Hand-over after the visit to a builder of small handling and packaging machines. They want an AC servo motor for single axes: 400 W, no brake, with a 23-bit absolute encoder that keeps its turn count on a battery when power is off. We plan 20,000 a year.

**Duty:** 1.27 N m continuously at 3000 r/min, 4.46 N m peak, 6500 r/min top speed at reduced torque. It is bolted to an aluminium machine plate in 40 °C air. Insulation class F.

**Drive (theirs, in a cabinet):** 127 V three-phase, 2.1 A rms continuous, 10.4 A crest. For the encoder it gives 5 V and an RS-485 pair, with a 3.6 V battery in the cable.

**Machine side:** 80 mm square flange, 70 h7 pilot 3 mm high, four M5 bolts on a 90 mm circle. Shaft 14 h6, ending 30 mm from the mounting face, with a 25 mm keyway for a 5 x 5 key and an M5 thread 10 mm deep.

**Shaft load:** 245 N radial at the middle of the shaft end and 98 N axial in running. While a pulley is fitted or drawn off: 392 N radial, 196 N inward, 147 N outward.

**Room:** the machine is shallow. At most 85 mm behind the mounting face, nothing of the motor itself, plugs apart, more than 55 mm from the shaft's axis on the connector side, and 1.7 kg.

**Cables:** they plug into the body, with no flying leads. The six-way power plug, shared with braked motors, takes four M2 screws on 26 x 12.8 mm. The seven-way encoder plug takes four M2 on 17.5 x 8.4 mm.

**Environment:** washdown nearby, so IP67 with both plugs on, except at the shaft's passage.

The maker is a motor firm with machining, press, winding, electronics and assembly shops. It buys from foundries, forges, moulders, sinterers, platers and board makers.

# The design

**Fitting the torque into 85 mm**

1.27 N m at 3000 r/min is 1.27 × 314 = 399 W. I add 0.05 N m for iron loss and drag, so the air gap must give 1.32 N m continuously and about 4.5 N m at the peak.

A slim 60 mm round body would leave the flange bolts free. But torque goes with bore squared times length: three quarters of the bore needs 1.78 times the core, 47 mm where a full-width one needs 26.6. The motor would be about 95 mm deep. So I fill the flange's width and recess the body's four corners for the bolts and washers.

The stator is 75 mm outside and 48.2 mm in the bore. At 1.32 N m the force at the gap is 1.32/0.0241 = 55 N over 4,030 mm², or 14 kPa, within the 7 to 21 usual for enclosed rare-earth motors.

Length is also saved at the ends. The front bearing sits at 0 to 11 mm, inside the front end turns, and the core starts at 13. The rear bearing's retainer lies inside the ring formed by the connection board and its socket. Stacked one behind another, these would add about 4 mm in front and 5 mm behind, and use up nearly the whole allowance. Nested, the motor ends at 74.8 mm.

**Twelve teeth, wound one at a time**

I choose ten poles and twelve slots. Eight poles on twelve slots has a winding factor of 0.866 against 0.933, so it needs 8 % more current. It also cogs 24 times a turn, against 60 finer steps here. Those steps are 6° apart, so two rows of magnets turned 3° against each other cancel most of the cogging.

A one-piece core would have to be wound through slot openings of 2 mm, with a lane kept free for the needle. I split the core into single teeth and wind each in the open. Each takes 68 turns of 0.475 mm wire: 12 mm² of copper in a window of about 22 mm². Four coils in series make 2.2 ohm a phase. Round tongues and grooves locate the teeth, and laser beads in sunk grooves join them.

The sheets are 0.35 mm M270-35A. At 250 Hz, 0.5 mm sheets would double the eddy loss. With 18 million tooth sheets a year, a progressive die that interlocks them and gives out finished stacks is the only sensible route.

Each tooth gets two moulded PPS half bobbins. PEN film parts neighbouring coils, and epoxy cast under vacuum fills the rest and carries heat to the iron. A four-layer ring of FR4 rated for 155 °C, on 24 pins, makes the star.

**One casting from winding to machine plate**

Hot copper loses 3 × 2.1² × 3.1 = 41 W, and most of it must leave through the flange. A tube with a separate front plate puts a joint in that path. I die-cast housing and flange as one piece in A380, then turn the stator seat and front bearing seat from the same end.

The welded ring is 0.1 mm larger than its seat and is shrunk in. At 100 °C the aluminium has outgrown the steel by about 75 × 10⁻⁵ × 80 = 0.06 mm, so 0.04 mm remains. With 2 mm of wall that is about 2 MPa, or some 1,700 N of friction at 0.15; peak torque asks for 4.5/0.0375 = 120 N. A fork cast on the resin straddles a housing rib and sets the stator's angle.

The rear bracket is also die-cast A380, with a turned spigot.

**Rotor and bearings**

Twenty N45UH arc magnets, 3 mm thick at the crown, sit between low ribs on the core. At 6500 r/min each 3.4 g magnet pulls 0.0034 × 0.0219 × 681² = 35 N. Ten of them put 55 N of hoop tension into 0.2 × 13.3 mm of glass band, or 21 MPa. The band leaves a 0.5 mm gap.

The bearing centres are 48 mm apart. 245 N at the shaft end gives 245 × 68.5/48 = 350 N on the front bearing and 105 N on the rear. A 6202 in front, rated at 7.65 kN, lasts about 58,000 h at 3000 r/min. The rear 6001 also takes the 98 N axial load and 55 N of preload. Its equivalent load is about 320 N, which gives some 22,000 h.

I fix the rear bearing, because the encoder is there. If the front one were fixed, 59 mm of steel and aluminium would grow apart by about 0.05 mm, nearly a tenth of the encoder's gap. So an S355 ring and three M3 screws clamp the rear outer ring, and the front one slides against a wave washer.

The C45 shaft sees 392 × 20.5/48 × 43.8 = 7,300 N mm at the front journal's relief, 14.4 mm in diameter: 25 MPa. The rotor stacks are pressed on a knurl with ground crests.

**Reading the angle beside a hot winding**

A magnet and chip on the axis would be shorter, but doesn't resolve 23 bits reliably. I use a 34 mm glass disc, a lamp below it and a bought phased-array detector 0.5 mm above. A small ring magnet serves the battery-backed turn count.

The turned 6061-T6 hub clamps on the rear bearing's inner ring. The PPS holder keeps dust off the disc, seats the lamp and carries the board. The lamp's legs plug into a socket, so the board lifts off without soldering.

**Plugs, leads and seals**

The power receptacle sits on a seat milled 39.25 mm from the axis, so its top reaches only 48.2 mm. Three leads pass a window under it to a keyed plug on the connection board. Seven encoder wires run from the board through a saddle that takes any pull, round a service loop and up a duct in the moulded PBT cover. Nitrile rings seal bracket, cover and both receptacles. The power plug's screw holes are blind.

**Assembly and service**

The wound ring is potted and dropped into the warmed housing. The phase plug passes the window and is plugged in from the open rear. The rotor, with both bearings and the bracket already on it, follows as one unit. Then come holder, hub with disc, board and cover. For service, four screws free the cover, which can lie beside the motor with its harness still plugged in.

**Check against the brief**

- Continuous and peak torque: I estimate 1.36 N m in the gap at 2.1 A and 4.55 N m at 10.4 A crest, so 1.31 and 4.50 N m at the shaft. Thin margins; to be worked out for the longer core and tested.
- 127 V: missed. The estimated back EMF is 119 V, or 68.7 V a phase; adding 2.1 × 3.1 V gives 130 V between lines, before the inductive drop. The drive needs some headroom. The peak torque lets me drop only 1 % of the turns, so before release the core must grow into the 10 mm of depth still free and be wound with fewer turns of thicker wire. Its length and turns have to be worked out with the inductive drop included, and only 0.2 kg is free for them. The model still has the short core with 68 turns a tooth.
- 6500 r/min: the band holds, at 21 MPa against several hundred. Field weakening is to be tested with the drive, since the back EMF alone would be 258 V there; its current must first be worked out. If the drive trips, the 250 V connectors fall short and need a higher rating, and the buyer must say whether the drive bears it.
- Class F at 40 °C: met by the winding's materials. PET film and common FR4 are good for only 130 °C, 25 K short of the class, so the film between the coils is PEN, which is dearer, and the connection board's laminate is rated for 155 °C. The winding's temperature is still to be tested: I expect 117 to 132 °C, at a dense 12 A/mm². 
- Shaft loads: met. A notch factor of 3 on the 25 MPa makes 75, against some 250 MPa of fatigue strength in C45; running at peak torque gives less. In fitting, the bearings take 560 N in front and 251 N axially behind, against 3.75 and 2.37 kN static. The rear bearing sets the life, unless its hot grease does, which isn't worked out yet.
- Flange, pilot, bolts, shaft end and plug screws: met as given, at 80, 70 h7, 90, 14 h6, 26 × 12.8 and 17.5 × 8.4 mm.
- Depth 74.8 of 85 mm, connector side 48.2 of 55 mm, mass 1.5 of 1.7 kg: met.
- Encoder: 23 bits are met by the chosen detector, but its alignment is to be tested, and so is the battery-backed turn count. The wires for 5 V, battery and RS-485 are there, but the turn sensor, regulators, controller and line driver aren't in the model yet and must be laid out.
- IP67: to be tested. Two receptacle screws pass through the wall outside the seal and rely on thread sealant, and the nitrile runs near its limit: above 100 °C it must give way to FKM.

Three more weak spots stay open. The encoder board may reach about 100 °C, so its lamp, detector and harness connector are rated for 105 °C; its heating needs a proper sum. No sensor sits in the winding, so overload protection rests on the drive: the buyer must confirm it, or a thermistor goes in. At the loose end of the tolerances, little of the stator's shrink fit is left when hot, so the ring needs a closer outside tolerance or more interference.

design.py (build123d, millimetres) builds the pieces and their assembly, and ends with product, the parts list, where each made piece names the folder of its shop programs. Its other words: bodies: what moves as one, the first standing still; joins: how the copies of a body hold; joints: a tree, each at 0 in the pose drawn; flexible: thin and springy; cables: drawn only; order: each copy with the way it comes from, and how far; show: about six seconds of the product at work; stands: false if it is held, hung or bolted down; mounted: what a wall, door or bench holds; yearly: how many are made in a year; spec: the ratings, loads, sizes and flows of such a product; drives: what moves each axis; tools: tool points with their payload; tolerances: datums, sizes and fits that matter, by piece. Part 1 of 2:

FILE: design.py
"""Flat 400 W AC servo motor: 80 mm flange, 12 slots, 10 poles, 23-bit absolute encoder, no brake.

The large pieces are built in the motor's own frame: Z runs rearward along the shaft from the
mounting face, Y is up, and X is to the right as seen from behind.
"""
import math
from functools import cache

from build123d import *


# ---- Mounting face and shaft end: 80 mm servo flange, keyway for a DIN 6885 key 5 x 5
FLANGE, FLANGE_T, FLANGE_R, FLANGE_EDGE = 80, 7.6, 5, 0.6
PILOT_D, PILOT_H = 70, 3
BOLT_CIRCLE, BOLT_HOLE = 90, 6
BOLT_EDGE = 0.4  # a cast countersink, which breaks each hole's edge in the mounting face
SHAFT_D, SHAFT_OUT, SHAFT_STEP_Z, SHAFT_GAP_D = 14, 30, -2.5, 18.5
KEY_W, KEY_DEPTH, KEY_L = 5, 3, 25
END_THREAD, END_THREAD_L, END_SINK = 5, 10, 6.4
CENTRE_ANGLE = 60  # both ends are threaded centres after DIN 332-D
SPOT_D, SPOT_DEEP = 10.2, 0.1  # a flat seat behind each bolt hole for an ISO 7089 M5 washer

# ---- Body
HOUSING_END, BRACKET_END, COVER_END = 55.3, 59.8, 74.8
RECESS, RECESS_R, SHOULDER_R, ROOT_R = 14, 7.5, 4, 0.8
BODY_DRAFT = 0.55
BRACKET_SIZE, COVER_SIZE = 79.6, 79.7
SCREW_X, SCREW_Y = 21.6, 35.6  # one screw in each of the eight shoulders
NOTCH_X, NOTCH_Y, NOTCH_R = 16.5, 30.6, 3  # the room round a screw's head
BRACKET_EAR, COVER_EAR, HEAD_POCKET = 2.2, 4, 3
LABEL_L, LABEL_W, LABEL_T, LABEL_R, LABEL_Z = 34, 15, 0.1, 0.5, 29.7  # one on each side

# ---- Common to all pieces: stock, draft, chamfers and threads
STOCK = 0.5  # on the die castings' machined faces
CORE_DRAFT, CAST_DRAFT, PIN_DRAFT, MOULD_DRAFT = 0.7, 3, 2, 0.6
LEAD_IN, EDGE = 0.5, 0.3
PITCH = {2: 0.4, 2.5: 0.45, 3: 0.5, 5: 0.8}
CLEAR = {2: 2.2, 2.5: 3, 3: 3.4}  # the encoder board is aligned to the disc within its M2.5 holes
DRILL_POINT = 118

# ---- Stator: 12 wound teeth, potted in resin
# With the magnets at 100 C the air gap gives 1.36 N m at 2.1 A rms and 4.55 N m at 10.4 A peak; the back EMF is 119 V at 3000 r/min
SLOTS, SHEET, SHEETS = 12, 0.35, 76  # the die ends each stack by its height, within half a sheet
CORE_Z, CORE_L = 13, SHEETS * SHEET
CORE_END = CORE_Z + CORE_L
STATOR_D, STATOR_BORE, SHRINK_FIT = 75, 48.2, 0.1
TOOTH_W, TIP_W, TIP_BACK, YOKE_IN = 6, 10.5, 25.2, 33.2
TONGUE_R, TONGUE_AT, GRIP_NOTCH_R = 0.7, 35.7, 0.8
WELD_GROOVE_R, WELD_GROOVE_DEEP = 1.2, 0.4  # at each seam, so that the bead stays under the shrink fit
LOCK_D, LOCK_H, LOCK_FIT, TOOTH_LOCKS = 1.2, 0.2, 0.01, [(27, 0), (34, 0)]  # half-sheared pegs, which the die presses into the next sheet
HALF_SLOT = 180 / SLOTS
LINER, LINER_PLAY, LINER_DRAFT, LINER_GAP, CAP_T, CAP_R = 0.95, 0.05, 0.5, 0.4, 1.3, 1.2
LINER_R = 0.45  # in the bobbin's inside corners; where the stack's sharp edge lies, it is sunk into the cap as a relief
LINER_L = (CORE_L - LINER_GAP) / 2
BOBBIN_W = TOOTH_W + 2 * (LINER_PLAY + LINER)
CHEEK_H, CHEEK_T = 5.4, 1.3
POST_W, POST_T, POST_H = 6.6, 3, 3.6
PIN_D, PIN_L, PIN_DEEP, PIN_GAP, PIN_PLAY = 1, 6.5, 2.7, 3.6, 0.1
COIL_IN, COIL_OUT, COIL_GAP = TIP_BACK + LINER_PLAY + LINER, YOKE_IN - LINER_PLAY - LINER, 0.2
END_TURNS_LESS = 0.5  # the winding's room is so much lower over the caps than in the slots
PIN_AT = COIL_OUT + POST_T / 2
WIRE_D, TURNS = 0.475, 68  # 0.54 over its grade 2 enamel, so that the window holds 75 turns; 2.2 ohm a phase
WINDING = ["+U", "-U", "-W", "+W", "+V", "-V", "-U", "+U", "+W", "-W", "-V", "+V"]
SEPARATOR_T, SEPARATOR_IN, SEPARATOR_OUT = 0.25, 24.7, 34.2
RESIN_D, RESIN_SKIN = 71.6, 0.6
FORK_IN, FORK_OUT, FORK_W, FORK_Z, FORK_PLAY = 30, 35, 9, 3.5, 0.3  # straddles a rib of the housing, and so clocks the stator
RING_OD, RING_ID, BOARD_T, PIN_HOLE, LEG_HOLE = 71, 50, 1.2, 1.4, 1.2
RING_Z = CORE_END + CHEEK_H
RING_TOP = RING_Z + BOARD_T
SOCKET_AT, SOCKET_TURN, SOCKET_W, SOCKET_L, SOCKET_H, SOCKET_PITCH = 29.5, 30, 9, 8, 3.8, 2.5
SOCKET_LEGS = [(1, -SOCKET_PITCH), (-2, 0), (1, SOCKET_PITCH)]  # U, V, W
PHASE_PLUG_W, PHASE_PLUG_T, PHASE_PLUG_IN, PHASE_PLUG_OUT, PHASE_PLUG_Z = 7.6, 2.2, 4, 3, 2.1  # it passes the housing's window
PHASE_LEAD_D = 1.4  # 0.5 mm2, ETFE, 600 V

# ---- Rotor: two rows of ten magnets, half a cogging period apart
POLES, ROWS, SKEW = 10, 2, 3
ROW_SHEETS = SHEETS // ROWS
ROW_L = ROW_SHEETS * SHEET
ROTOR_CORE_D, ROTOR_BORE, KNURL_FIT = 40.8, 19, 0.06
ROTOR_BORE_BAND = [-0.02, 0.04]  # the widest bore still grips the smallest knurl
RIB_W, RIB_H, JIG_HOLE, JIG_CIRCLE = 0.8, 0.6, 3, 28
MAGNET_T, MAGNET_EDGE, MAGNET_ARC, MAGNET_L = 3, 2, 33.4, 13.2
BAND_T = 0.2
BALANCE_D, BALANCE_BORE, BALANCE_T, BALANCE_HOLE, BALANCE_CIRCLE = 45, 19.2, 0.91, 3.2, 36

# ---- Bearings (bore, outside, width, inner ring's outside, outer ring's inside)
FRONT_BEARING, REAR_BEARING = (15, 35, 11, 21.4, 21.8), (12, 28, 8, 17.1, 17.6)
FRONT_BEARING_Z, REAR_BEARING_Z, BALL_SHARE = 0, 49.5, 0.3
FRONT_BEARING_END = FRONT_BEARING_Z + FRONT_BEARING[2]
REAR_BEARING_END = REAR_BEARING_Z + REAR_BEARING[2]
JOURNAL_FIT, SEAT_PLAY = 0.01, 0.02  # k5 journals, H7 seats
WAVE_OD, WAVE_ID, WAVE_T, WAVE_FREE, WAVE_FITTED, WAVES = 34.5, 28.5, 0.4, 2.1, 1, 3
WAVE_Z = FRONT_BEARING_Z - WAVE_FITTED
RETAINER_OD, RETAINER_ID, RETAINER_T, RETAINER_SCREW, RETAINER_SCREW_L = 44, 23, 4.76, 17.3, 16
NIP = 0.2  # the rear outer ring stands so far proud of its boss, so that the retainer bears on the ring alone
BOSS_Z = REAR_BEARING_Z + NIP
COLLAR_D, COLLAR_L, NECK_D, STUB_D, SHAFT_END = 22, 3, 15, 8, 61.9
COLLAR_Z = CORE_END + BALANCE_T
RELIEF_W, RELIEF_DEPTH, HUB_THREAD_L, HUB_SINK = 1.3, 0.3, 7.5, 4.6

# ---- Inside the housing
FLOOR_Z, BOSS_D, WEB_W, WEB_H, WEBS = 2, 42, 2.4, 3.5, 6
MOUTH_D, MOUTH_Z, MOUTH_LEAD, MOUTH_LEAD_L = 75.4, CORE_END + 1.4, 0.6, 1.3  # the lead-in opens wider than the bracket's seal
BRACKET_THREAD_L, TIP_ROOM_D, TIP_ROOM_L = 9, 3.8, 10
DOWEL_D, DOWEL_L, DOWEL_DEEP, DOWEL_AT, PEG_HOLE = 2, 6, 4, (16.2, -36.8), 2.2

# ---- Rear bracket
SPIGOT_L, SPIGOT_T, SPIGOT_PLAY, PLATE_T = 4.5, 3.4, 0.04, 3
CORD, GROOVE_W, GROOVE_LAND, BRACKET_SEAL_D, BRACKET_GROOVE_D = 1.5, 2, 1.2, 71, 73  # stretched by 3 %, squeezed by 18 %
COVER_CORD, COVER_GROOVE_W, COVER_GROOVE_LAND, COVER_SEAL_D, COVER_GROOVE_D = 2, 2.7, 1, 52, 53.3  # stretched by 2.5 %, squeezed by 26 %
REAR_BOSS_D, SHOULDER_BORE, LUG_D, LUG_Z, SINK_D, SINK_DEEP = 35, 23, 7.6, 53, 6.9, 0.1
REGISTER_D, REGISTER_BORE = 56, 50.4
PLATE_Z = BRACKET_END - PLATE_T

# ---- Encoder
DISC_D, DISC_BORE, DISC_T, DISC_Z, TRACK_R = 34, 12, 1, 64.5, 14.5
HUB_D, HUB_FLANGE_D, HUB_FLANGE_T, HUB_END, HUB_FLOOR, HUB_WEB, HUB_HEAD_D = 14.5, 21, 1.5, 66.6, 62.3, 2.5, 6.2
HUB_LAND_D, BOND_T = 13.6, 0.3  # the disc rests on a dry land; outside it a bed of elastic adhesive lets the hub grow under the glass
SLIP = 0.2  # the disc is centred within this play as it is bonded
COUNT_MAGNET_D, COUNT_MAGNET_BORE, COUNT_MAGNET_T, COUNT_R = 16, 10, 1, 7
COUNT_MAGNET_Z = HUB_END - COUNT_MAGNET_T
HOLDER_D, HOLDER_WALL, HOLDER_FLOOR, HOLDER_HOLE, HOLDER_LIP_D, HOLDER_LIP_H = 49.9, 1.8, 1.2, 18, 48, 1
HOLDER_R = HOLDER_FLOOR / 2  # in its inside corners; the outside one, a floor's thickness larger, leads it into the register
HOLDER_SCREW, HOLDER_BOSS_D, HOLDER_PEG_AT, PEG_D, PEG_H = 21.2, 5.6, (14, 14), 1.8, 1.2
BOARD_D, BOARD_Z, BOARD_KEY_W, BOARD_KEY_DEEP, BOARD_KEY_PLAY = 47.5, 67, 3, 3.5, 0.3
BOARD_TOP = BOARD_Z + BOARD_T
LAMP_D, LAMP_H, LAMP_SEAT_T, LAMP_SEAT_H, LAMP_LEG, LAMP_LEG_GAP, LAMP_LEG_R, LAMP_LEG_HOLE = 4, 3, 1.2, 2.4, 0.45, 2, 19.8, 0.8
LAMP_SOCKET, LAMP_SOCKET_DEEP = (2, 4, 2.8), 2.2  # under the board, which so goes on and comes off without solder
DETECTOR = (5, 6, 1)  # DFN 5 x 6; it leaves 0.5 over the disc
HEADER_AT, HEADER_W, HEADER_L, HEADER_H = (-6, -13), 9, 4.3, 2.9  # to the sizes of JST SH, 7 ways
PLUG_W, PLUG_L, PLUG_OUT, PLUG_GRIP = 8, 5, 2, 0.02
WIRES, WIRE_PITCH, LEAD_D = 7, 1, 0.7
BUNDLE = [(-0.55, -0.35), (-0.55, 0.35), (0, -0.7), (0, 0), (0, 0.7), (0.55, -0.35), (0.55, 0.35)]  # each lead's place, sideways and rearward
SADDLE_X, SADDLE_SLOT, SADDLE_FLOOR, SADDLE_TOP = 22.7, 1.8, 68.6, 72  # pinches the harness, so that no pull reaches its plug
LOOP_X, LOOP_Y, LOOP_R, LOOP_Z = -9, 5.5, 5.5, 71.4  # the service loop: with it the cover can be laid beside the motor

# ---- Encoder cover
COVER_WALL, COVER_EDGE_R, COVER_DRAFT = 2, 1, 0.8
COLLAR_PLAY, COLLAR_LEAD, COLLAR_LEAD_L = 0.2, 0.8, 1.4  # over the bracket's register and its seal
PEDESTAL_X, PEDESTAL_W, PEDESTAL_TOP, PEDESTAL_UNDER = 23, 23, 41.4, 35.6
PEDESTAL_POCKET = (18.2, 27.4, 40.4)  # from X, to X, up to Y
SIGNAL_Z, SIGNAL_W, SIGNAL_L, SIGNAL_H, SIGNAL_WALL = 67.7, 10, 8.2, 5, 0.9
INSERT_GAP_X, INSERT_GAP_Z, INSERT_D, INSERT_L = 17.5, 8.4, 3, 3  # the encoder plug's four M2 screws
SHANK_W, SHANK_L, SHANK_H, DUCT_W, DUCT_END = 8.2, 6.4, 4.2, 4.4, 12
SHANK_PLAY, SHANK_LEAD, SHANK_LEAD_L = 0.2, 0.55, 1  # the pocket's mouth opens wider than the seal
SHANK_GROOVE = 1.1  # deep; it squeezes the cord by a fifth
CORING_D, CORING_L = 5.8, 10

# ---- Power receptacle
SEAT_Y, SEAT_R = 39.25, 1.3  # its milled seat
FOOT_X, FOOT_Z, FOOT_H = (-12, 8.6), (40, 50.2), 2
SHROUD_Z, SHROUD_TOP, SHROUD_WALL, SHROUD_OPEN_X = (41.9, 48.4), 48.2, 0.8, -7
CONTACT_D, CONTACT_PITCH, CONTACT_Z, CONTACT_TOP = 1, 3.5, 44, 46.4
SPARE_X, SPARE_Z, SPARE_D = (-7.5, -9.6), 44.8, 0.7
POWER_SCREWS = [(-9.1, 42), (6.9, 48.1)]
PLUG_HOLES = [(x, z) for x in (-13.6, 12.4) for z in (39.7, 52.5)]  # the power plug's M2 screws
PLUG_THREAD_L, PLUG_RUN_OUT, PLUG_SINK = 2.3, 0.7, 2.3
PANEL_W, PANEL_H, PANEL_DEEP, SHROUD_BEVEL, SHROUD_KEY_W = 3, 5, 0.25, 0.6, 1.6
EARTH_TAB_T, EARTH_SLEEVE_D = 0.6, 3.6
CRANK_Y, CRANK_T, TAIL_END, POWER_SPIGOT_END = 0.9, 0.5, 38, 36.6
WINDOW_X, WINDOW_Z, WINDOW_L, WINDOW_W, SEAL_CORD = -1, 47, 10.4, 3.4, 0.8

LOW = (Align.CENTER, Align.CENTER, Align.MIN)
HIGH = (Align.CENTER, Align.CENTER, Align.MAX)


def slope(degrees):
    return math.tan(math.radians(degrees))


def polar(r, degrees):
    return r * math.cos(math.radians(degrees)), r * math.sin(math.radians(degrees))


def four(x, y):
    """A place and its three fellows, a quarter turn apart."""
    return [(x, y), (-y, x), (-x, -y), (y, -x)]


def station(z):
    return Plane.XY.offset(z)


def facing_front(z):
    """A station that looks forward; its sketch coordinates are X and -Y."""
    return Plane(origin=(0, 0, z), x_dir=(1, 0, 0), z_dir=(0, 0, -1))


def level(y):
    """A level plane that looks up; its sketch coordinates are X and -Z."""
    return Plane(origin=(0, y, 0), x_dir=(1, 0, 0), z_dir=(0, 1, 0))


def drill_depth(thread, length):
    """Depth of a tap drill at full diameter: three pitches past the thread."""
    return length + 3 * PITCH[thread]


BOLTS = four(*polar(BOLT_CIRCLE / 2, 45))
BRACKET_SCREWS, COVER_SCREWS = four(SCREW_X, SCREW_Y), four(-SCREW_X, SCREW_Y)
RETAINER_SCREWS = [polar(RETAINER_SCREW, 120 * k) for k in range(3)]
HOLDER_SCREWS = [(0, HOLDER_SCREW), (0, -HOLDER_SCREW)]
TEETH = [90 + HALF_SLOT * (2 * k + 1) for k in range(SLOTS)]
COIL_PINS = [[(x - side * y / PIN_AT, y + side * x / PIN_AT) for side in (-PIN_GAP / 2, PIN_GAP / 2)] for x, y in (polar(PIN_AT, a) for a in TEETH)]
ROTOR_LOCKS = [polar(JIG_CIRCLE / 2, 360 / POLES * k) for k in range(1, POLES, 2)]
SOCKET = Rot(0, 0, SOCKET_TURN) * Pos(SOCKET_AT, 0) * Rot(0, 0, 90)  # its mouth faces the housing's window
SOCKET_HOLES = [tuple((SOCKET * Pos(leg)).position)[:2] for leg in SOCKET_LEGS]
TAILS = [WINDOW_X + k * CONTACT_PITCH for k in (1, 0, -1)]  # U, V, W
LAMP_LEGS = [(-LAMP_LEG_R, side * LAMP_LEG_GAP / 2) for side in (1, -1)]
INSERTS = [(PEDESTAL_X + i * INSERT_GAP_X / 2, SIGNAL_Z + k * INSERT_GAP_Z / 2) for i in (-1, 1) for k in (-1, 1)]
DUCT_X = PEDESTAL_X - SHANK_W / 2 + DUCT_W / 2 + 0.1


# ---------------------------------------------------------------- shared sketches and features
def span(x0, x1, y0, y1, radius=0):
    """A rectangle between two corners."""
    with BuildSketch(mode=Mode.PRIVATE) as s:
        with Locations(((x0 + x1) / 2, (y0 + y1) / 2)):
            Rectangle(abs(x1 - x0), abs(y1 - y0))
        if radius:
            fillet(s.vertices(), radius)
    return s.sketch


def turned(profile):
    """The solid that a profile of (radius, z) sweeps about Z."""
    with BuildPart(mode=Mode.PRIVATE) as p:
        with BuildSketch(Plane.XZ):
            Polygon(*profile, align=None)
        revolve(axis=Axis.Z)
    return p.part


def drafted(sketch, plane, height, angle):
    """A sketch drawn up from a plane, its sides leaning in by the angle."""
    with BuildPart(mode=Mode.PRIVATE) as p:
        with BuildSketch(plane):
            add(sketch)
        extrude(amount=height, dir=plane.z_dir)
        draft([f for f in p.faces() if abs(f.normal_at().dot(plane.z_dir)) < 0.5], plane, angle)
    return p.part


def tapped_hole(thread, length, sink, angle=90):
    """A blind tapped hole from z = 0 downward, with its countersink and the drill's point."""
    r, core, deep = thread / 2, (thread - PITCH[thread]) / 2, drill_depth(thread, length)
    return turned([(0, 0), (sink / 2, 0), (r, (r - sink / 2) / slope(angle / 2)), (r, -length), (core, -length), (core, -deep), (0, -deep - core / slope(DRILL_POINT / 2))])


def drilled_hole(d, deep):
    return turned([(0, 0), (d / 2, 0), (d / 2, -deep), (0, -deep - d / 2 / slope(DRILL_POINT / 2))])


def rib(inside, outside, height):
    """A radial rib along X that stands on z = 0, rounded at its root and its crest."""
    crest, root = WEB_W / 2, WEB_W / 2 + (height + 0.1) * slope(2 * CAST_DRAFT)
    with BuildPart(mode=Mode.PRIVATE) as p:
        with BuildSketch(Plane.YZ.offset(inside)) as s:
            half = [(root + 1.5, -1), (root + 1.5, -0.02), (root, -0.02), (crest, height)]
            Polygon(*half, *[(-y, z) for y, z in half[::-1]], align=None)
            fillet([v for v in s.vertices() if abs(v.X) < root + 1], ROOT_R)
        extrude(amount=outside - inside)
    return p.part


def body_outline(size):
    """The square section with its four corners recessed for the mounting bolts."""
    with BuildSketch(mode=Mode.PRIVATE) as s:
        Rectangle(size, size - 2 * RECESS)
        Rectangle(size - 2 * RECESS, size)
        corners = s.vertices().sort_by_distance((0, 0, 0))
        fillet(corners[:4], RECESS_R)
        fillet(s.vertices().sort_by_distance((0, 0, 0))[-8:], SHOULDER_R)
    return s.sketch


def notch(side):
    """The room round the screw in the top right (1) or top left (-1) shoulder."""
    return span(side * NOTCH_X, side * (FLANGE / 2 - 6), NOTCH_Y, FLANGE / 2 + 5, NOTCH_R)


def corner_near(sketch, x, y):
    return sketch.vertices().sort_by_distance((x, y, 0))[0]


# ---------------------------------------------------------------- housing
@cache
def housing_casting():
    """The die casting: parted just behind the mounting face, and closed at the middle, where it is gated."""
    length, flange = HOUSING_END + STOCK - FLANGE_EDGE, span(-FLANGE / 2, FLANGE / 2, -FLANGE / 2, FLANGE / 2, FLANGE_R)
    with BuildPart() as p:
        add(drafted(body_outline(FLANGE + 0.04), station(FLANGE_EDGE), length, BODY_DRAFT))
        with BuildSketch(station(FLANGE_EDGE)):
            Rectangle(FLANGE + 10, FLANGE + 10)
        extrude(amount=FLANGE_T - FLANGE_EDGE)
        fillet(p.faces().filter_by(Plane.XY).sort_by(Axis.Z)[1].inner_wires()[0].edges(), ROOT_R)
        add(drafted(flange, station(FLANGE_EDGE), length + 1, BODY_DRAFT), mode=Mode.INTERSECT)
        add(drafted(flange, facing_front(FLANGE_EDGE), FLANGE_EDGE + STOCK, 45))
        with Locations((0, 0, -STOCK)):
            Cone(PILOT_D / 2 + STOCK - PILOT_H * slope(CAST_DRAFT), PILOT_D / 2 + STOCK, PILOT_H, align=HIGH)
        fillet(p.faces().filter_by(Plane.XY).sort_by(Axis.Z)[1].inner_wires()[0].edges(), ROOT_R)
        with Locations(*[(x, y, -STOCK) for x, y in BOLTS]):
            Cone(BOLT_HOLE / 2 + BOLT_EDGE + STOCK, BOLT_HOLE / 2 + BOLT_EDGE - FLANGE_EDGE, STOCK + FLANGE_EDGE, align=LOW, mode=Mode.SUBTRACT)
        add(housing_room(), mode=Mode.SUBTRACT)
    return p.part


@cache
def housing_room():
    """What the die's core leaves open: the bore, the bearing's pocket, the bolt holes and the room for the cover screws' tips."""
    top, mouth, pocket = HOUSING_END + STOCK, MOUTH_D / 2 - 0.3, FRONT_BEARING[1] / 2 - 0.25
    boss_h, pocket_z = FRONT_BEARING_END - FLOOR_Z, WAVE_Z + STOCK
    with BuildPart() as p:
        with BuildSketch(Plane.XZ) as s:
            Polygon((0, pocket_z), (pocket - (FRONT_BEARING_END - pocket_z) * slope(CAST_DRAFT), pocket_z), (pocket, FRONT_BEARING_END), (BOSS_D / 2, FRONT_BEARING_END),
                    (BOSS_D / 2 + boss_h * slope(CAST_DRAFT), FLOOR_Z), (mouth - (top - FLOOR_Z) * slope(CORE_DRAFT), FLOOR_Z), (mouth, top), (0, top), align=None)
            fillet([v for v in s.vertices() if abs(v.Y - FLOOR_Z) < 0.01], 1.5)
            fillet(corner_near(s, pocket, pocket_z), ROOT_R)
        revolve(axis=Axis.Z)
        with Locations(station(FLOOR_Z)), PolarLocations(0, WEBS):
            add(rib(BOSS_D / 2 - 1, STATOR_D / 2 + 1, WEB_H), mode=Mode.SUBTRACT)
        with Locations(*[(x, y, FLANGE_EDGE) for x, y in BOLTS]):
            Cone(BOLT_HOLE / 2 - 0.65, BOLT_HOLE / 2 - 0.2, FLANGE_T - FLANGE_EDGE + 0.1, align=LOW)
        with Locations(*[(x, y, top) for x, y in COVER_SCREWS]):
            Cone(TIP_ROOM_D / 2 - TIP_ROOM_L * slope(CAST_DRAFT), TIP_ROOM_D / 2, TIP_ROOM_L, align=HIGH)
    return p.part


HOUSING_FRONT = [(0, -PILOT_H), (PILOT_D / 2 - EDGE, -PILOT_H), (PILOT_D / 2, EDGE - PILOT_H), (PILOT_D / 2, 0), (FLANGE, 0)]
FRONT_SEAT_R = (FRONT_BEARING[1] + SEAT_PLAY) / 2
STATOR_BORE_PROFILE = [(MOUTH_D / 2 + MOUTH_LEAD, HOUSING_END), (MOUTH_D / 2, HOUSING_END - MOUTH_LEAD_L), (MOUTH_D / 2, MOUTH_Z), (STATOR_D / 2, MOUTH_Z - 1),
                       (STATOR_D / 2, CORE_Z + 2), (STATOR_D / 2 + RELIEF_DEPTH, CORE_Z + 0.8), (STATOR_D / 2 + RELIEF_DEPTH, CORE_Z)]
FRONT_SEAT_PROFILE = [(FRONT_SEAT_R + LEAD_IN, FRONT_BEARING_END), (FRONT_SEAT_R, FRONT_BEARING_END - LEAD_IN), (FRONT_SEAT_R, WAVE_Z), (SHAFT_GAP_D / 2, WAVE_Z)]
SHAFT_GAP_PROFILE = [(SHAFT_GAP_D / 2 + EDGE, -PILOT_H), (SHAFT_GAP_D / 2, EDGE - PILOT_H)]
SEAT_OUTLINE = (FOOT_X[0] - 0.2, FOOT_X[1] + 0.2, FOOT_Z[0] - 0.2, FOOT_Z[1] + 0.2)


def flat_at(z):
    """Half the housing's width over the flats."""
    return FLANGE / 2 - (z - FLANGE_EDGE) * slope(BODY_DRAFT)


def make_housing():
    with BuildPart() as p:
        add(housing_casting())
        # Turned: pilot and mounting face; rear face, stator seat, bearing seat and the gap round the shaft
        add(turned([*HOUSING_FRONT, (FLANGE, -10), (0, -10)]), mode=Mode.SUBTRACT)
        add(turned([(0, HOUSING_END + 5), (FLANGE, HOUSING_END + 5), (FLANGE, HOUSING_END), *STATOR_BORE_PROFILE, (FRONT_SEAT_R + LEAD_IN, CORE_Z),
                    *FRONT_SEAT_PROFILE, *SHAFT_GAP_PROFILE[::-1], (0, -PILOT_H)]), mode=Mode.SUBTRACT)
        with BuildSketch():
            with Locations(*BOLTS):
                Circle(BOLT_HOLE / 2)
        extrude(amount=FLANGE_T + 1, mode=Mode.SUBTRACT)
        with Locations(*[(x, y, FLANGE_T - SPOT_DEEP) for x, y in BOLTS]):
            Cylinder(SPOT_D / 2, 2 * ROOT_R, align=LOW, mode=Mode.SUBTRACT)
        with Locations(*[(x, y, HOUSING_END) for x, y in BRACKET_SCREWS]):
            add(tapped_hole(3, BRACKET_THREAD_L, 3.4), mode=Mode.SUBTRACT)
        with Locations((*DOWEL_AT, HOUSING_END)):
            add(drilled_hole(DOWEL_D, DOWEL_DEEP + 1), mode=Mode.SUBTRACT)
        # The power receptacle's seat, window and screws; the plug's holes stay blind, so that they don't leak
        with BuildSketch(level(SEAT_Y)):
            add(span(*SEAT_OUTLINE[:2], -SEAT_OUTLINE[2], -SEAT_OUTLINE[3], SEAT_R))
        extrude(amount=2, mode=Mode.SUBTRACT)
        with BuildSketch(level(SEAT_Y)):
            with Locations((WINDOW_X, -WINDOW_Z)):
                SlotOverall(WINDOW_L, WINDOW_W)
            with Locations(*[(x, -z) for x, z in POWER_SCREWS]):
                Circle(1)
        extrude(amount=-6, mode=Mode.SUBTRACT)
        for x, z in PLUG_HOLES:
            with Locations(level(flat_at(z)) * Pos(x, -z)):
                Cylinder(1, 2 * PLUG_THREAD_L, mode=Mode.SUBTRACT)
                Cone(PLUG_SINK / 2 - EDGE, PLUG_SINK / 2 + EDGE, 2 * EDGE, mode=Mode.SUBTRACT)
                Cylinder((2 - PITCH[2]) / 2, PLUG_THREAD_L + PLUG_RUN_OUT, align=HIGH, mode=Mode.SUBTRACT)
    return p.part


# ---------------------------------------------------------------- rear bracket
SPIGOT_Z, REGISTER_END = HOUSING_END - SPIGOT_L, BRACKET_END + SPIGOT_L
SPIGOT_R, REGISTER_R = (MOUTH_D - SPIGOT_PLAY) / 2, REGISTER_D / 2
REAR_SEAT_R = (REAR_BEARING[1] + SEAT_PLAY) / 2
SPIGOT_PROFILE = [(SPIGOT_R - LEAD_IN, SPIGOT_Z), (SPIGOT_R, SPIGOT_Z + LEAD_IN), (SPIGOT_R, HOUSING_END)]
REAR_SEAT_PROFILE = [(REAR_SEAT_R + EDGE, BOSS_Z), (REAR_SEAT_R, BOSS_Z + EDGE), (REAR_SEAT_R, REAR_BEARING_END), (SHOULDER_BORE / 2, REAR_BEARING_END)]
REGISTER_PROFILE = [(REGISTER_R - LEAD_IN, REGISTER_END), (REGISTER_R, REGISTER_END - LEAD_IN), (REGISTER_R, BRACKET_END)]
REGISTER_BORE_PROFILE = [(REGISTER_BORE / 2 + EDGE, REGISTER_END), (REGISTER_BORE / 2, REGISTER_END - EDGE), (REGISTER_BORE / 2, BRACKET_END)]
SPIGOT_GROOVE_Z, REGISTER_GROOVE_Z = SPIGOT_Z + GROOVE_LAND + GROOVE_W / 2, REGISTER_END - COVER_GROOVE_LAND - COVER_GROOVE_W / 2


@cache
def bracket_casting():
    """The die casting: parted at the face that meets the housing, and closed at the middle, where it is gated."""
    face, back, lean = HOUSING_END - STOCK, BRACKET_END + STOCK, slope(CAST_DRAFT + 1)
    tip, boss, rim, seat = SPIGOT_Z - STOCK, BOSS_Z - STOCK, REGISTER_END + STOCK, REAR_BEARING_END - BOSS_Z
    with BuildPart() as p:
        add(drafted(body_outline(BRACKET_SIZE), station(face), back - face, PIN_DRAFT))
        with PolarLocations(0, 4):
            add(drafted(notch(-1), facing_front(back), back - HOUSING_END - BRACKET_EAR, CAST_DRAFT + 2), mode=Mode.SUBTRACT)
        inner = SPIGOT_R - SPIGOT_T
        add(turned([(inner, tip), (SPIGOT_R + 0.25, tip), (SPIGOT_R + 0.25 + (face - tip) * lean, face), (inner, face)]))
        add(turned([(REGISTER_BORE / 2 - 0.25 - (rim - back) * lean, back), (REGISTER_BORE / 2 - 0.25, rim), (REGISTER_R + 0.25, rim), (REGISTER_R + 0.25 + (rim - back) * lean, back)]))
        fillet([e for e in p.edges().filter_by(GeomType.CIRCLE) if e.is_closed and (abs(e.center().Z - back) < 0.01 or abs(e.center().Z - face) < 0.01 and e.radius > SPIGOT_R)], 0.6)
        with BuildSketch(Plane.XZ) as hollow:
            Polygon((0, tip), (inner + 0.2, tip), (inner + 0.2 - (PLATE_Z - tip) * lean, PLATE_Z), (0, PLATE_Z), align=None)
            fillet(hollow.vertices().group_by(Axis.Y)[-1].sort_by(Axis.X)[-1], 1.5)
        revolve(axis=Axis.Z, mode=Mode.SUBTRACT)
        # Bearing boss with the lugs for the retainer, the lugs for the encoder, and four ribs from the boss to the spigot
        with BuildSketch(mode=Mode.PRIVATE) as root:
            Circle(REAR_BOSS_D / 2 + 0.4)
            with Locations(*RETAINER_SCREWS):
                Circle(LUG_D / 2 + 0.4)
            fillet([v for v in root.vertices() if abs(v.Y) > 1 and math.hypot(v.X, v.Y) < REAR_BOSS_D / 2 + 1], 1.5)
        add(drafted(root.sketch, facing_front(PLATE_Z), PLATE_Z - boss, CAST_DRAFT))
        fillet(p.faces().filter_by(Plane.XY).filter_by_position(Axis.Z, PLATE_Z - 0.1, PLATE_Z + 0.1)[0].inner_wires()[0].edges(), 1)
        with Locations(*[(x, y, LUG_Z) for x, y in HOLDER_SCREWS]):
            Cone(LUG_D / 2 - 0.8, LUG_D / 2 - 0.5, PLATE_Z - LUG_Z, align=LOW)
        with Locations(facing_front(PLATE_Z)), PolarLocations(0, 4):
            add(rib(REAR_BOSS_D / 2 - 1, inner + 1, PLATE_Z - LUG_Z - 0.8))
        with Locations((0, 0, boss)):
            Cone(REAR_SEAT_R - 0.25, REAR_SEAT_R - 0.25 - seat * lean, seat, align=LOW, mode=Mode.SUBTRACT)
        fillet(p.edges().filter_by(GeomType.CIRCLE).filter_by_position(Axis.Z, boss + seat - 0.01, boss + seat + 0.01), 1)
    return p.part


def make_rear_bracket():
    with BuildPart() as p:
        add(bracket_casting())
        # Turned from the front: spigot, face, boss and bearing seat; from behind: face, register and the encoder's seat
        add(turned([(0, 40), (FLANGE, 40), (FLANGE, HOUSING_END), *SPIGOT_PROFILE[::-1], (RETAINER_SCREW + LUG_D, SPIGOT_Z), (RETAINER_SCREW + LUG_D, BOSS_Z),
                    *REAR_SEAT_PROFILE, (SHOULDER_BORE / 2, 70), (0, 70)]), mode=Mode.SUBTRACT)
        add(turned([(0, 70), (FLANGE, 70), (FLANGE, BRACKET_END), *REGISTER_PROFILE[::-1], *REGISTER_BORE_PROFILE, (0, BRACKET_END)]), mode=Mode.SUBTRACT)
        for root, z, w in ((BRACKET_GROOVE_D / 2, SPIGOT_GROOVE_Z, GROOVE_W), (COVER_GROOVE_D / 2, REGISTER_GROOVE_Z, COVER_GROOVE_W)):
            add(turned([(root, z - w / 2), (root + 2, z - w / 2), (root + 2, z + w / 2), (root, z + w / 2)]), mode=Mode.SUBTRACT)
        with Locations(station(BRACKET_END)):
            with Locations(*BRACKET_SCREWS):
                Hole(CLEAR[3] / 2, 5)
            with Locations(*COVER_SCREWS):
                Hole(3 / 2, 5)
            with Locations(DOWEL_AT):
                Hole(PEG_HOLE / 2, 5)
            with Locations(*HOLDER_SCREWS):
                Hole(2.5 / 2, 8)
            with Locations(*RETAINER_SCREWS):
                CounterSinkHole(CLEAR[3] / 2, SINK_D / 2, 12, 90)
            with Locations(HOLDER_PEG_AT):
                add(drilled_hole(PEG_HOLE, PEG_H + 0.2), mode=Mode.SUBTRACT)
    return p.part


def make_bearing_retainer():
    """Clamps the rear bearing's outer ring all round; 2 kN on each screw loads it to half its yield and dishes it by 0.01."""
    with BuildPart() as p:
        with BuildSketch():
            Circle(RETAINER_OD / 2)
            Circle(RETAINER_ID / 2, mode=Mode.SUBTRACT)
            with Locations(*RETAINER_SCREWS):
                Circle(3 / 2, mode=Mode.SUBTRACT)
        extrude(amount=RETAINER_T)
    return p.part


# ---------------------------------------------------------------- stator
def tooth_outline():
    """One twelfth of the stator, its tooth along X; a tongue at one end of the yoke, a groove at the other."""
    with BuildSketch(mode=Mode.PRIVATE) as s:
        half = [(STATOR_BORE / 2 - 2, TIP_W / 2), (TIP_BACK, TIP_W / 2), (TIP_BACK, TOOTH_W / 2), (YOKE_IN, TOOTH_W / 2), (YOKE_IN, YOKE_IN * slope(HALF_SLOT)), polar(STATOR_D, HALF_SLOT)]
        Polygon(*[(x, -y) for x, y in half], *half[::-1], align=None)
        Circle((STATOR_D + SHRINK_FIT) / 2, mode=Mode.INTERSECT)
        Circle(STATOR_BORE / 2, mode=Mode.SUBTRACT)
        with Locations(polar(TONGUE_AT, HALF_SLOT)):
            Circle(TONGUE_R)
        with Locations(polar(TONGUE_AT, -HALF_SLOT)):
            Circle(TONGUE_R + 0.01, mode=Mode.SUBTRACT)
        with Locations((STATOR_D / 2, 0)):  # the winder and the assembly jig grip and clock the tooth here
            Circle(GRIP_NOTCH_R, mode=Mode.SUBTRACT)
        with Locations(*[polar(STATOR_D / 2 + WELD_GROOVE_R - WELD_GROOVE_DEEP, side * HALF_SLOT) for side in (1, -1)]):
            Circle(WELD_GROOVE_R, mode=Mode.SUBTRACT)
    return s.sketch


def lamination(outline, locks, last=False):
    """A sheet with a peg above and a pit below at each lock; the last of a stack is pierced there, and so ends it flat."""
    with BuildPart() as p:
        extrude(outline, SHEET, dir=(0, 0, 1))
        with Locations(*locks):
            Cylinder(LOCK_D / 2, SHEET if last else LOCK_H, align=LOW, mode=Mode.SUBTRACT)
        if not last:
            with Locations(*[(x, y, SHEET) for x, y in locks]):
                Cylinder((LOCK_D + LOCK_FIT) / 2, LOCK_H, align=LOW)
    return p.part


def make_stator_lamination():
    return lamination(tooth_outline(), TOOTH_LOCKS)


def make_stator_end_lamination():
    return lamination(tooth_outline(), TOOTH_LOCKS, last=True)


def slot_edge(x):
    """How far a coil or a cheek may stand out from its tooth's middle."""
    return x * slope(HALF_SLOT) - COIL_GAP


def across_slots(x0, x1):
    """A strip across the tooth, from the separator on one side to that on the other."""
    with BuildSketch(mode=Mode.PRIVATE) as s:
        Polygon((x0, -slot_edge(x0)), (x1, -slot_edge(x1)), (x1, slot_edge(x1)), (x0, slot_edge(x0)), align=None)
    return s.sketch


def make_tooth_insulator():
    """Half a bobbin: a cap with two cheeks on the core's end face (z = 0), and a liner down each side of the tooth, its flanges as wide as the coil."""
    with BuildPart() as p:
        with BuildSketch(Plane.YZ.offset(COIL_IN - 0.2)) as cap:
            Trapezoid(BOBBIN_W, CAP_T, 88, align=(Align.CENTER, Align.MIN))
            fillet(cap.vertices().group_by(Axis.Y)[-1], CAP_R)
        extrude(amount=COIL_OUT - COIL_IN + 0.4)
        with BuildSketch():
            add(across_slots(COIL_IN - CHEEK_T, COIL_IN))
            add(across_slots(COIL_OUT, COIL_OUT + CHEEK_T))
        extrude(amount=CHEEK_H, taper=MOULD_DRAFT)
        with BuildSketch():
            add(span(COIL_OUT, COIL_OUT + POST_T, -POST_W / 2, POST_W / 2))
        extrude(amount=POST_H, taper=MOULD_DRAFT)
        with BuildSketch(station(CHEEK_H)):  # the wire's way to the pins
            add(span(COIL_OUT - 1, COIL_OUT + POST_T, -POST_W / 2, POST_W / 2))
        extrude(amount=POST_H - CHEEK_H, taper=CAST_DRAFT, mode=Mode.SUBTRACT)
        with Locations((PIN_AT, -PIN_GAP / 2, POST_H), (PIN_AT, PIN_GAP / 2, POST_H)):
            Cylinder((PIN_D + PIN_PLAY) / 2, PIN_DEEP, align=HIGH, mode=Mode.SUBTRACT)
        with BuildSketch(Plane.YZ.offset(COIL_IN)):  # the reliefs
            with GridLocations(TOOTH_W + 2 * (LINER_PLAY - LINER_R), 0, 2, 1):
                Circle(LINER_R)
        extrude(amount=COIL_OUT - COIL_IN, mode=Mode.SUBTRACT)
        with BuildSketch(mode=Mode.PRIVATE) as liners:
            add(across_slots(TIP_BACK + LINER_PLAY, YOKE_IN - LINER_PLAY))
            add(span(0, STATOR_D, -TOOTH_W / 2 - LINER_PLAY, TOOTH_W / 2 + LINER_PLAY), mode=Mode.SUBTRACT)
            for side in (1, -1):
                add(span(COIL_IN, COIL_OUT, side * BOBBIN_W / 2, side * STATOR_D), mode=Mode.SUBTRACT)
            fillet([v for v in liners.vertices() if abs(v.Y) < TOOTH_W / 2 + LINER / 2], LINER_R + LINER)
        for liner in liners.faces():
            add(drafted(liner, facing_front(0), LINER_L, LINER_DRAFT))
        # The barrel, on which the wire is wound, is blended into the cheeks and the liners' flanges
        barrel = p.faces().filter_by(lambda f: abs(f.center().X - (COIL_IN + COIL_OUT) / 2) < 0.1 and (abs(f.center().Y) > BOBBIN_W / 2 - CAP_R / 2 or f.center().Z > CAP_T / 2))
        fillet([e for e in barrel.edges() if e.bounding_box().size.X < LINER_R and e.center().Z > 1 - LINER_L], LINER_R)
    return p.part


def make_terminal_pin():
    with BuildPart() as p:
        Cylinder(PIN_D / 2, PIN_L, align=LOW)
        chamfer(p.edges().filter_by(GeomType.CIRCLE), 0.2)
    return p.part


@cache
def winding():
    """The winding of one tooth, with both ends wrapped round their pins; the core starts at z = 0."""
    core_w, core_l, wrap_z = BOBBIN_W, CORE_L + 2 * CAP_T, CORE_L + POST_H + 0.1
    with BuildPart() as p:
        for x in (COIL_IN, COIL_OUT):
            build = slot_edge(x) - core_w / 2
            with BuildSketch(Plane.YZ.offset(x)):
                with Locations((0, CORE_L / 2)):
                    RectangleRounded(core_w + 2 * build, core_l + 2 * (build - END_TURNS_LESS), build - END_TURNS_LESS + CAP_R)
        loft(ruled=True)
        with BuildSketch(Plane.YZ.offset(COIL_IN)):
            with Locations((0, CORE_L / 2)):
                RectangleRounded(core_w, core_l, CAP_R)
        extrude(amount=COIL_OUT - COIL_IN, mode=Mode.SUBTRACT)
        for y in (-PIN_GAP / 2, PIN_GAP / 2):
            with Locations((PIN_AT - 1.5, y, wrap_z + WIRE_D)):
                Cylinder(WIRE_D / 2, 1.6, rotation=(0, 90, 0))
            with Locations((PIN_AT, y, wrap_z)):
                Cylinder(PIN_D / 2 + WIRE_D, 2 * WIRE_D, align=LOW)
                Cylinder(PIN_D / 2 + 0.02, 2 * WIRE_D, align=LOW, mode=Mode.SUBTRACT)
    return p.part


def make_coil():
    """Its first layer follows the bobbin's rounded corners."""
    with BuildPart() as p:
        add(winding())
        eyes = [flank.inner_wires().sort_by(SortBy.LENGTH)[-1] for flank in p.faces().filter_by(Plane.YZ) if flank.inner_wires()]
        fillet([e for eye in eyes for e in eye.edges()], LINER_R)
    return p.part


def make_phase_separator():
    """Lies in the slot between two coils, from the slot's opening to the yoke, and runs on past the core as far as the cheeks."""
    with BuildPart() as p:
        with BuildSketch():
            RectangleRounded(SEPARATOR_OUT - SEPARATOR_IN, CORE_L + 2 * CHEEK_H, 0.5)
        extrude(amount=SEPARATOR_T)
    return p.part


IN_SLOT = Rot(0, 0, HALF_SLOT) * Pos((SEPARATOR_IN + SEPARATOR_OUT) / 2, SEPARATOR_T / 2, CORE_L / 2) * Rot(90, 0, 0)


def wound_tooth_room():
    """The room that one wound tooth takes in the resin; the core starts at z = 0."""
    with BuildPart() as p:
        extrude(tooth_outline(), CORE_L, dir=(0, 0, 1))
        add(winding())
        with Locations(station(CORE_L), facing_front(0)):
            add(insulator_room())
        with Locations(*[(PIN_AT, y, CORE_L + POST_H) for y in (-PIN_GAP / 2, PIN_GAP / 2)]):
            Cylinder(PIN_D / 2, CHEEK_H, align=LOW)
            Cylinder(PIN_D / 2 + WIRE_D / 2, 2 * WIRE_D + 0.1, align=LOW)
    return p.part


def insulator_room():
    with BuildPart(mode=Mode.PRIVATE) as p:
        with BuildSketch():
            add(across_slots(COIL_IN - CHEEK_T, COIL_IN))
            add(across_slots(COIL_OUT, COIL_OUT + CHEEK_T))
            add(span(COIL_OUT, STATOR_D, 0.1 - POST_W / 2, POST_W / 2 - 0.1), mode=Mode.SUBTRACT)
        extrude(amount=CHEEK_H)
        extrude(span(COIL_OUT, COIL_OUT + POST_T, -POST_W / 2, POST_W / 2), POST_H)
        extrude(span(COIL_IN, COIL_OUT, -BOBBIN_W / 2, BOBBIN_W / 2), CAP_T)
        extrude(across_slots(TIP_BACK, YOKE_IN), -LINER_L)
    return p.part


def make_stator_resin():
    """Cast under vacuum round a mandrel: it fills the slots, the gap between the liners and both ends, and leaves no air between winding and core."""
    front = CORE_Z - CHEEK_H - RESIN_SKIN
    with BuildPart() as p:
        with Locations((0, 0, front)):
            add(ring(RESIN_D, STATOR_BORE, RING_Z - front))
        with BuildSketch(station(CORE_Z)):  # the yoke
            Circle(STATOR_D / 2)
            Circle(YOKE_IN + 1.5, mode=Mode.SUBTRACT)
        extrude(amount=CORE_L, mode=Mode.SUBTRACT)
        teeth = [Pos(0, 0, CORE_Z) * Rot(0, 0, a) for a in TEETH]
        with Locations(*teeth):
            add(wound_tooth_room(), mode=Mode.SUBTRACT)
        with Locations(*[tooth * IN_SLOT for tooth in teeth]):
            add(make_phase_separator(), mode=Mode.SUBTRACT)
        with Locations(*[(x, y, RING_Z) for x, y in SOCKET_HOLES]):
            Cylinder(PIN_D / 2, 0.1, align=HIGH, mode=Mode.SUBTRACT)
        with BuildSketch(Plane.YZ.offset(FORK_IN)):
            slot = WEB_W / 2 + FORK_PLAY
            Polygon((FORK_W / 2, front), (slot, front), (slot, FLOOR_Z + WEB_H - ROOT_R), (slot + 2 * FORK_PLAY, FORK_Z), (FORK_W / 2 - LEAD_IN, FORK_Z), align=None)
            mirror(about=Plane.YZ)
        extrude(amount=FORK_OUT - FORK_IN, dir=(1, 0, 0))
    return p.part


def make_connection_board():
    """Joins the twelve coils into a star, four in series to a phase."""
    with BuildPart() as p:
        with BuildSketch():
            Circle(RING_OD / 2)
            Circle(RING_ID / 2, mode=Mode.SUBTRACT)
            with Locations(*[pin for pair in COIL_PINS for pin in pair]):
                Circle(PIN_HOLE / 2, mode=Mode.SUBTRACT)
            with Locations(*SOCKET_HOLES):
                Circle(LEG_HOLE / 2, mode=Mode.SUBTRACT)
        extrude(amount=BOARD_T)
    return p.part


def phase_nose(grip=0):
    """The part of the phase plug that lies in its socket, with the groove that keys it."""
    with BuildPart(mode=Mode.PRIVATE) as p:
        with BuildSketch(Plane.YZ.offset(SOCKET_L / 2)):
            with Locations((0, PHASE_PLUG_Z)):
                Rectangle(PHASE_PLUG_W + 2 * grip, PHASE_PLUG_T)
            with Locations((SOCKET_PITCH / 2, PHASE_PLUG_Z + PHASE_PLUG_T / 2)):
                Rectangle(0.6, 1, mode=Mode.SUBTRACT)
        extrude(amount=-PHASE_PLUG_IN)
    return p.part


def make_phase_socket():
    """Three-way side-entry header, its mouth toward +X; it stands on z = 0."""
    with BuildPart() as p:
        Box(SOCKET_L, SOCKET_W, SOCKET_H, align=LOW)
        add(phase_nose(), mode=Mode.SUBTRACT)
        chamfer(p.faces().sort_by(Axis.X)[-1].inner_wires()[0].edges().filter_by(Axis.Z).filter_by(lambda e: e.length > 1), EDGE)
        with Locations(*SOCKET_LEGS):
            Cylinder(PIN_D / 2, BOARD_T + 0.1, align=HIGH)
    return p.part


def make_phase_plug():
    with BuildPart() as p:
        with Locations(((SOCKET_L + PHASE_PLUG_OUT) / 2, 0, PHASE_PLUG_Z)):
            Box(PHASE_PLUG_OUT, PHASE_PLUG_W, PHASE_PLUG_T)
        add(phase_nose(PLUG_GRIP))
    return p.part


# ---------------------------------------------------------------- rotor
FRONT_JOURNAL_R, REAR_JOURNAL_R = (FRONT_BEARING[0] + JOURNAL_FIT) / 2, (REAR_BEARING[0] + JOURNAL_FIT) / 2
KNURL_R, STUB_R, STUB_Z = (ROTOR_BORE + KNURL_FIT) / 2, (STUB_D - 0.02) / 2, REAR_BEARING_END - 0.4
SHAFT_FRONT = [(SHAFT_D / 2 - LEAD_IN, -SHAFT_OUT), (SHAFT_D / 2, LEAD_IN - SHAFT_OUT), (SHAFT_D / 2, SHAFT_STEP_Z),
               (FRONT_JOURNAL_R, SHAFT_STEP_Z + 0.8), (FRONT_JOURNAL_R, FRONT_BEARING_END), (KNURL_R - EDGE, FRONT_BEARING_END), (KNURL_R, FRONT_BEARING_END + 0.8),
               (KNURL_R, COLLAR_Z), (COLLAR_D / 2 - EDGE, COLLAR_Z), (COLLAR_D / 2, COLLAR_Z + EDGE)]

SHAFT_REAR = [(STUB_R - EDGE, SHAFT_END), (STUB_R, SHAFT_END - EDGE), (STUB_R, STUB_Z), (REAR_JOURNAL_R - EDGE, STUB_Z), (REAR_JOURNAL_R, STUB_Z - 0.8),
              (REAR_JOURNAL_R, REAR_BEARING_Z), (NECK_D / 2 - EDGE, REAR_BEARING_Z), (NECK_D / 2, REAR_BEARING_Z - EDGE), (NECK_D / 2, COLLAR_Z + COLLAR_L),
              (COLLAR_D / 2 - EDGE, COLLAR_Z + COLLAR_L), (COLLAR_D / 2, COLLAR_Z + COLLAR_L - EDGE)]
# Reliefs at the shoulders: (radius of the seat, z where the groove starts)
RELIEFS = [(FRONT_JOURNAL_R, FRONT_BEARING_END - RELIEF_W), (REAR_JOURNAL_R, REAR_BEARING_Z)]


def make_shaft():
    """The rotor's seat is knurled; its crests are ground to size between centres, with the shaft end, both journals and the encoder's stub."""
    with BuildPart() as p:
        add(turned([(0, -SHAFT_OUT), *SHAFT_FRONT, *SHAFT_REAR[::-1], (0, SHAFT_END)]))
        for r, z in RELIEFS:
            add(turned([(r - RELIEF_DEPTH, z), (r + 1, z), (r + 1, z + RELIEF_W), (r - RELIEF_DEPTH, z + RELIEF_W)]), mode=Mode.SUBTRACT)
        with BuildSketch(level(SHAFT_D / 2 - KEY_DEPTH)):
            with Locations((0, SHAFT_OUT)):
                SlotOverall(2 * KEY_L, KEY_W, rotation=90)
        extrude(amount=KEY_DEPTH + 1, mode=Mode.SUBTRACT)
        with Locations(Pos(0, 0, -SHAFT_OUT) * Rot(180, 0, 0)):
            add(tapped_hole(END_THREAD, END_THREAD_L, END_SINK, CENTRE_ANGLE), mode=Mode.SUBTRACT)
        with Locations((0, 0, SHAFT_END)):
            add(tapped_hole(3, HUB_THREAD_L, HUB_SINK, CENTRE_ANGLE), mode=Mode.SUBTRACT)
    return p.part


def rotor_outline():
    """The core, with a low rib between each two magnets."""
    with BuildSketch(mode=Mode.PRIVATE) as s:
        Circle(ROTOR_CORE_D / 2)
        with PolarLocations(ROTOR_CORE_D / 2, POLES, 180 / POLES):
            Rectangle(2 * RIB_H, RIB_W)
        Circle(ROTOR_BORE / 2, mode=Mode.SUBTRACT)
        with PolarLocations(JIG_CIRCLE / 2, POLES // 2):  # the press clocks each stack by these
            Circle(JIG_HOLE / 2, mode=Mode.SUBTRACT)
    return s.sketch


def make_rotor_lamination():
    return lamination(rotor_outline(), ROTOR_LOCKS)


def make_rotor_end_lamination():
    return lamination(rotor_outline(), ROTOR_LOCKS, last=True)


def make_magnet():
    """An arc that thins toward its edges, for a sinusoidal field."""
    r, half = ROTOR_CORE_D / 2, MAGNET_ARC / 2
    with BuildPart() as p:
        with BuildSketch():
            with BuildLine():
                ThreePointArc(polar(r, -half), (r, 0), polar(r, half))
                Line(polar(r, half), polar(r + MAGNET_EDGE, half))
                ThreePointArc(polar(r + MAGNET_EDGE, half), (r + MAGNET_T, 0), polar(r + MAGNET_EDGE, -half))
                Line(polar(r + MAGNET_EDGE, -half), polar(r, -half))
            make_face()
        extrude(amount=MAGNET_L, dir=(0, 0, 1))
    return p.part


def ring(outside, bore, height):
    with BuildPart() as p:
        with BuildSketch():
            Circle(outside / 2)
            Circle(bore / 2, mode=Mode.SUBTRACT)
        extrude(amount=height)
    return p.part


def make_magnet_band():
    return ring(ROTOR_CORE_D + 2 * (MAGNET_T + BAND_T), ROTOR_CORE_D + 2 * MAGNET_T, CORE_L)


def make_balance_ring():
    """Closes the magnets' ends; balancing putty goes into its holes."""
    with BuildPart() as p:
        add(ring(BALANCE_D, BALANCE_BORE, BALANCE_T))
        with PolarLocations(BALANCE_CIRCLE / 2, POLES):
            Hole(BALANCE_HOLE / 2)
    return p.part


def inner_ring(bore, outside, width, shoulder, seal):
    """With the raceway in which the balls run."""
    with BuildPart() as p:
        add(ring(shoulder, bore, width))
        with Locations((0, 0, width / 2)):
            Torus((bore + outside) / 4, (outside - bore) * BALL_SHARE / 2 + 0.02, mode=Mode.SUBTRACT)
    return p.part


def outer_ring(bore, outside, width, shoulder, seal):
    with BuildPart() as p:
        add(ring(outside, seal, width))
        chamfer(p.edges().filter_by(GeomType.CIRCLE).sort_by(SortBy.RADIUS)[-2:], EDGE)
        with Locations((0, 0, width / 2)):
            Torus((bore + outside) / 4, (outside - bore) * BALL_SHARE / 2)
    return p.part


def make_front_inner_ring():
    return inner_ring(*FRONT_BEARING)


def make_front_outer_ring():
    return outer_ring(*FRONT_BEARING)


def make_rear_inner_ring():
    return inner_ring(*REAR_BEARING)


def make_rear_outer_ring():
    return outer_ring(*REAR_BEARING)


def make_wave_washer():
    """As fitted: squeezed from its free height, it preloads both bearings with about 55 N."""
    rise, steps = (WAVE_FITTED - WAVE_T) / 2, 12
    with BuildPart() as wave:
        for k in range(steps + 1):
            with BuildSketch(Plane.XZ.rotated((0, 0, 360 / WAVES * k / steps))):
                with Locations(((WAVE_OD + WAVE_ID) / 4, WAVE_FITTED / 2 - rise * math.cos(2 * math.pi * k / steps))):
                    Rectangle((WAVE_OD - WAVE_ID) / 2, WAVE_T)
        loft()
    with BuildPart() as p:
        with PolarLocations(0, WAVES):
            add(wave.part)
    return p.part


# ---------------------------------------------------------------- encoder
HUB_PILOT_R, HUB_NOSE_R = (DISC_BORE - SLIP) / 2, (COUNT_MAGNET_BORE - SLIP) / 2
HUB_PROFILE = [(HUB_D / 2 - EDGE, REAR_BEARING_END), (HUB_D / 2, REAR_BEARING_END + EDGE), (HUB_D / 2, DISC_Z - HUB_FLANGE_T), (HUB_FLANGE_D / 2, DISC_Z - HUB_FLANGE_T),
               (HUB_FLANGE_D / 2, DISC_Z - BOND_T), (HUB_LAND_D / 2, DISC_Z - BOND_T), (HUB_LAND_D / 2, DISC_Z), (HUB_PILOT_R, DISC_Z),
               (HUB_PILOT_R, COUNT_MAGNET_Z - EDGE), (HUB_PILOT_R - EDGE, COUNT_MAGNET_Z), (HUB_NOSE_R, COUNT_MAGNET_Z), (HUB_NOSE_R, HUB_END - EDGE), (HUB_NOSE_R - EDGE, HUB_END)]
HUB_BORE_PROFILE = [(STUB_D / 2 + EDGE, REAR_BEARING_END), (STUB_D / 2, REAR_BEARING_END + EDGE), (STUB_D / 2, HUB_FLOOR), (CLEAR[3] / 2, HUB_FLOOR)]
HUB_SCREW_Z = HUB_FLOOR + HUB_WEB
LAMP_Z = BRACKET_END + HOLDER_FLOOR


def make_encoder_hub():
    """Carries the disc and, clear of the glass, the magnet; its screw clamps it against the rear bearing's inner ring."""
    return turned([*HUB_PROFILE, (HUB_HEAD_D / 2, HUB_END), (HUB_HEAD_D / 2, HUB_SCREW_Z), (CLEAR[3] / 2, HUB_SCREW_Z), *HUB_BORE_PROFILE[::-1]])


def make_code_disc():
    return ring(DISC_D, DISC_BORE, DISC_T)


def make_count_magnet():
    return ring(COUNT_MAGNET_D, COUNT_MAGNET_BORE, COUNT_MAGNET_T)
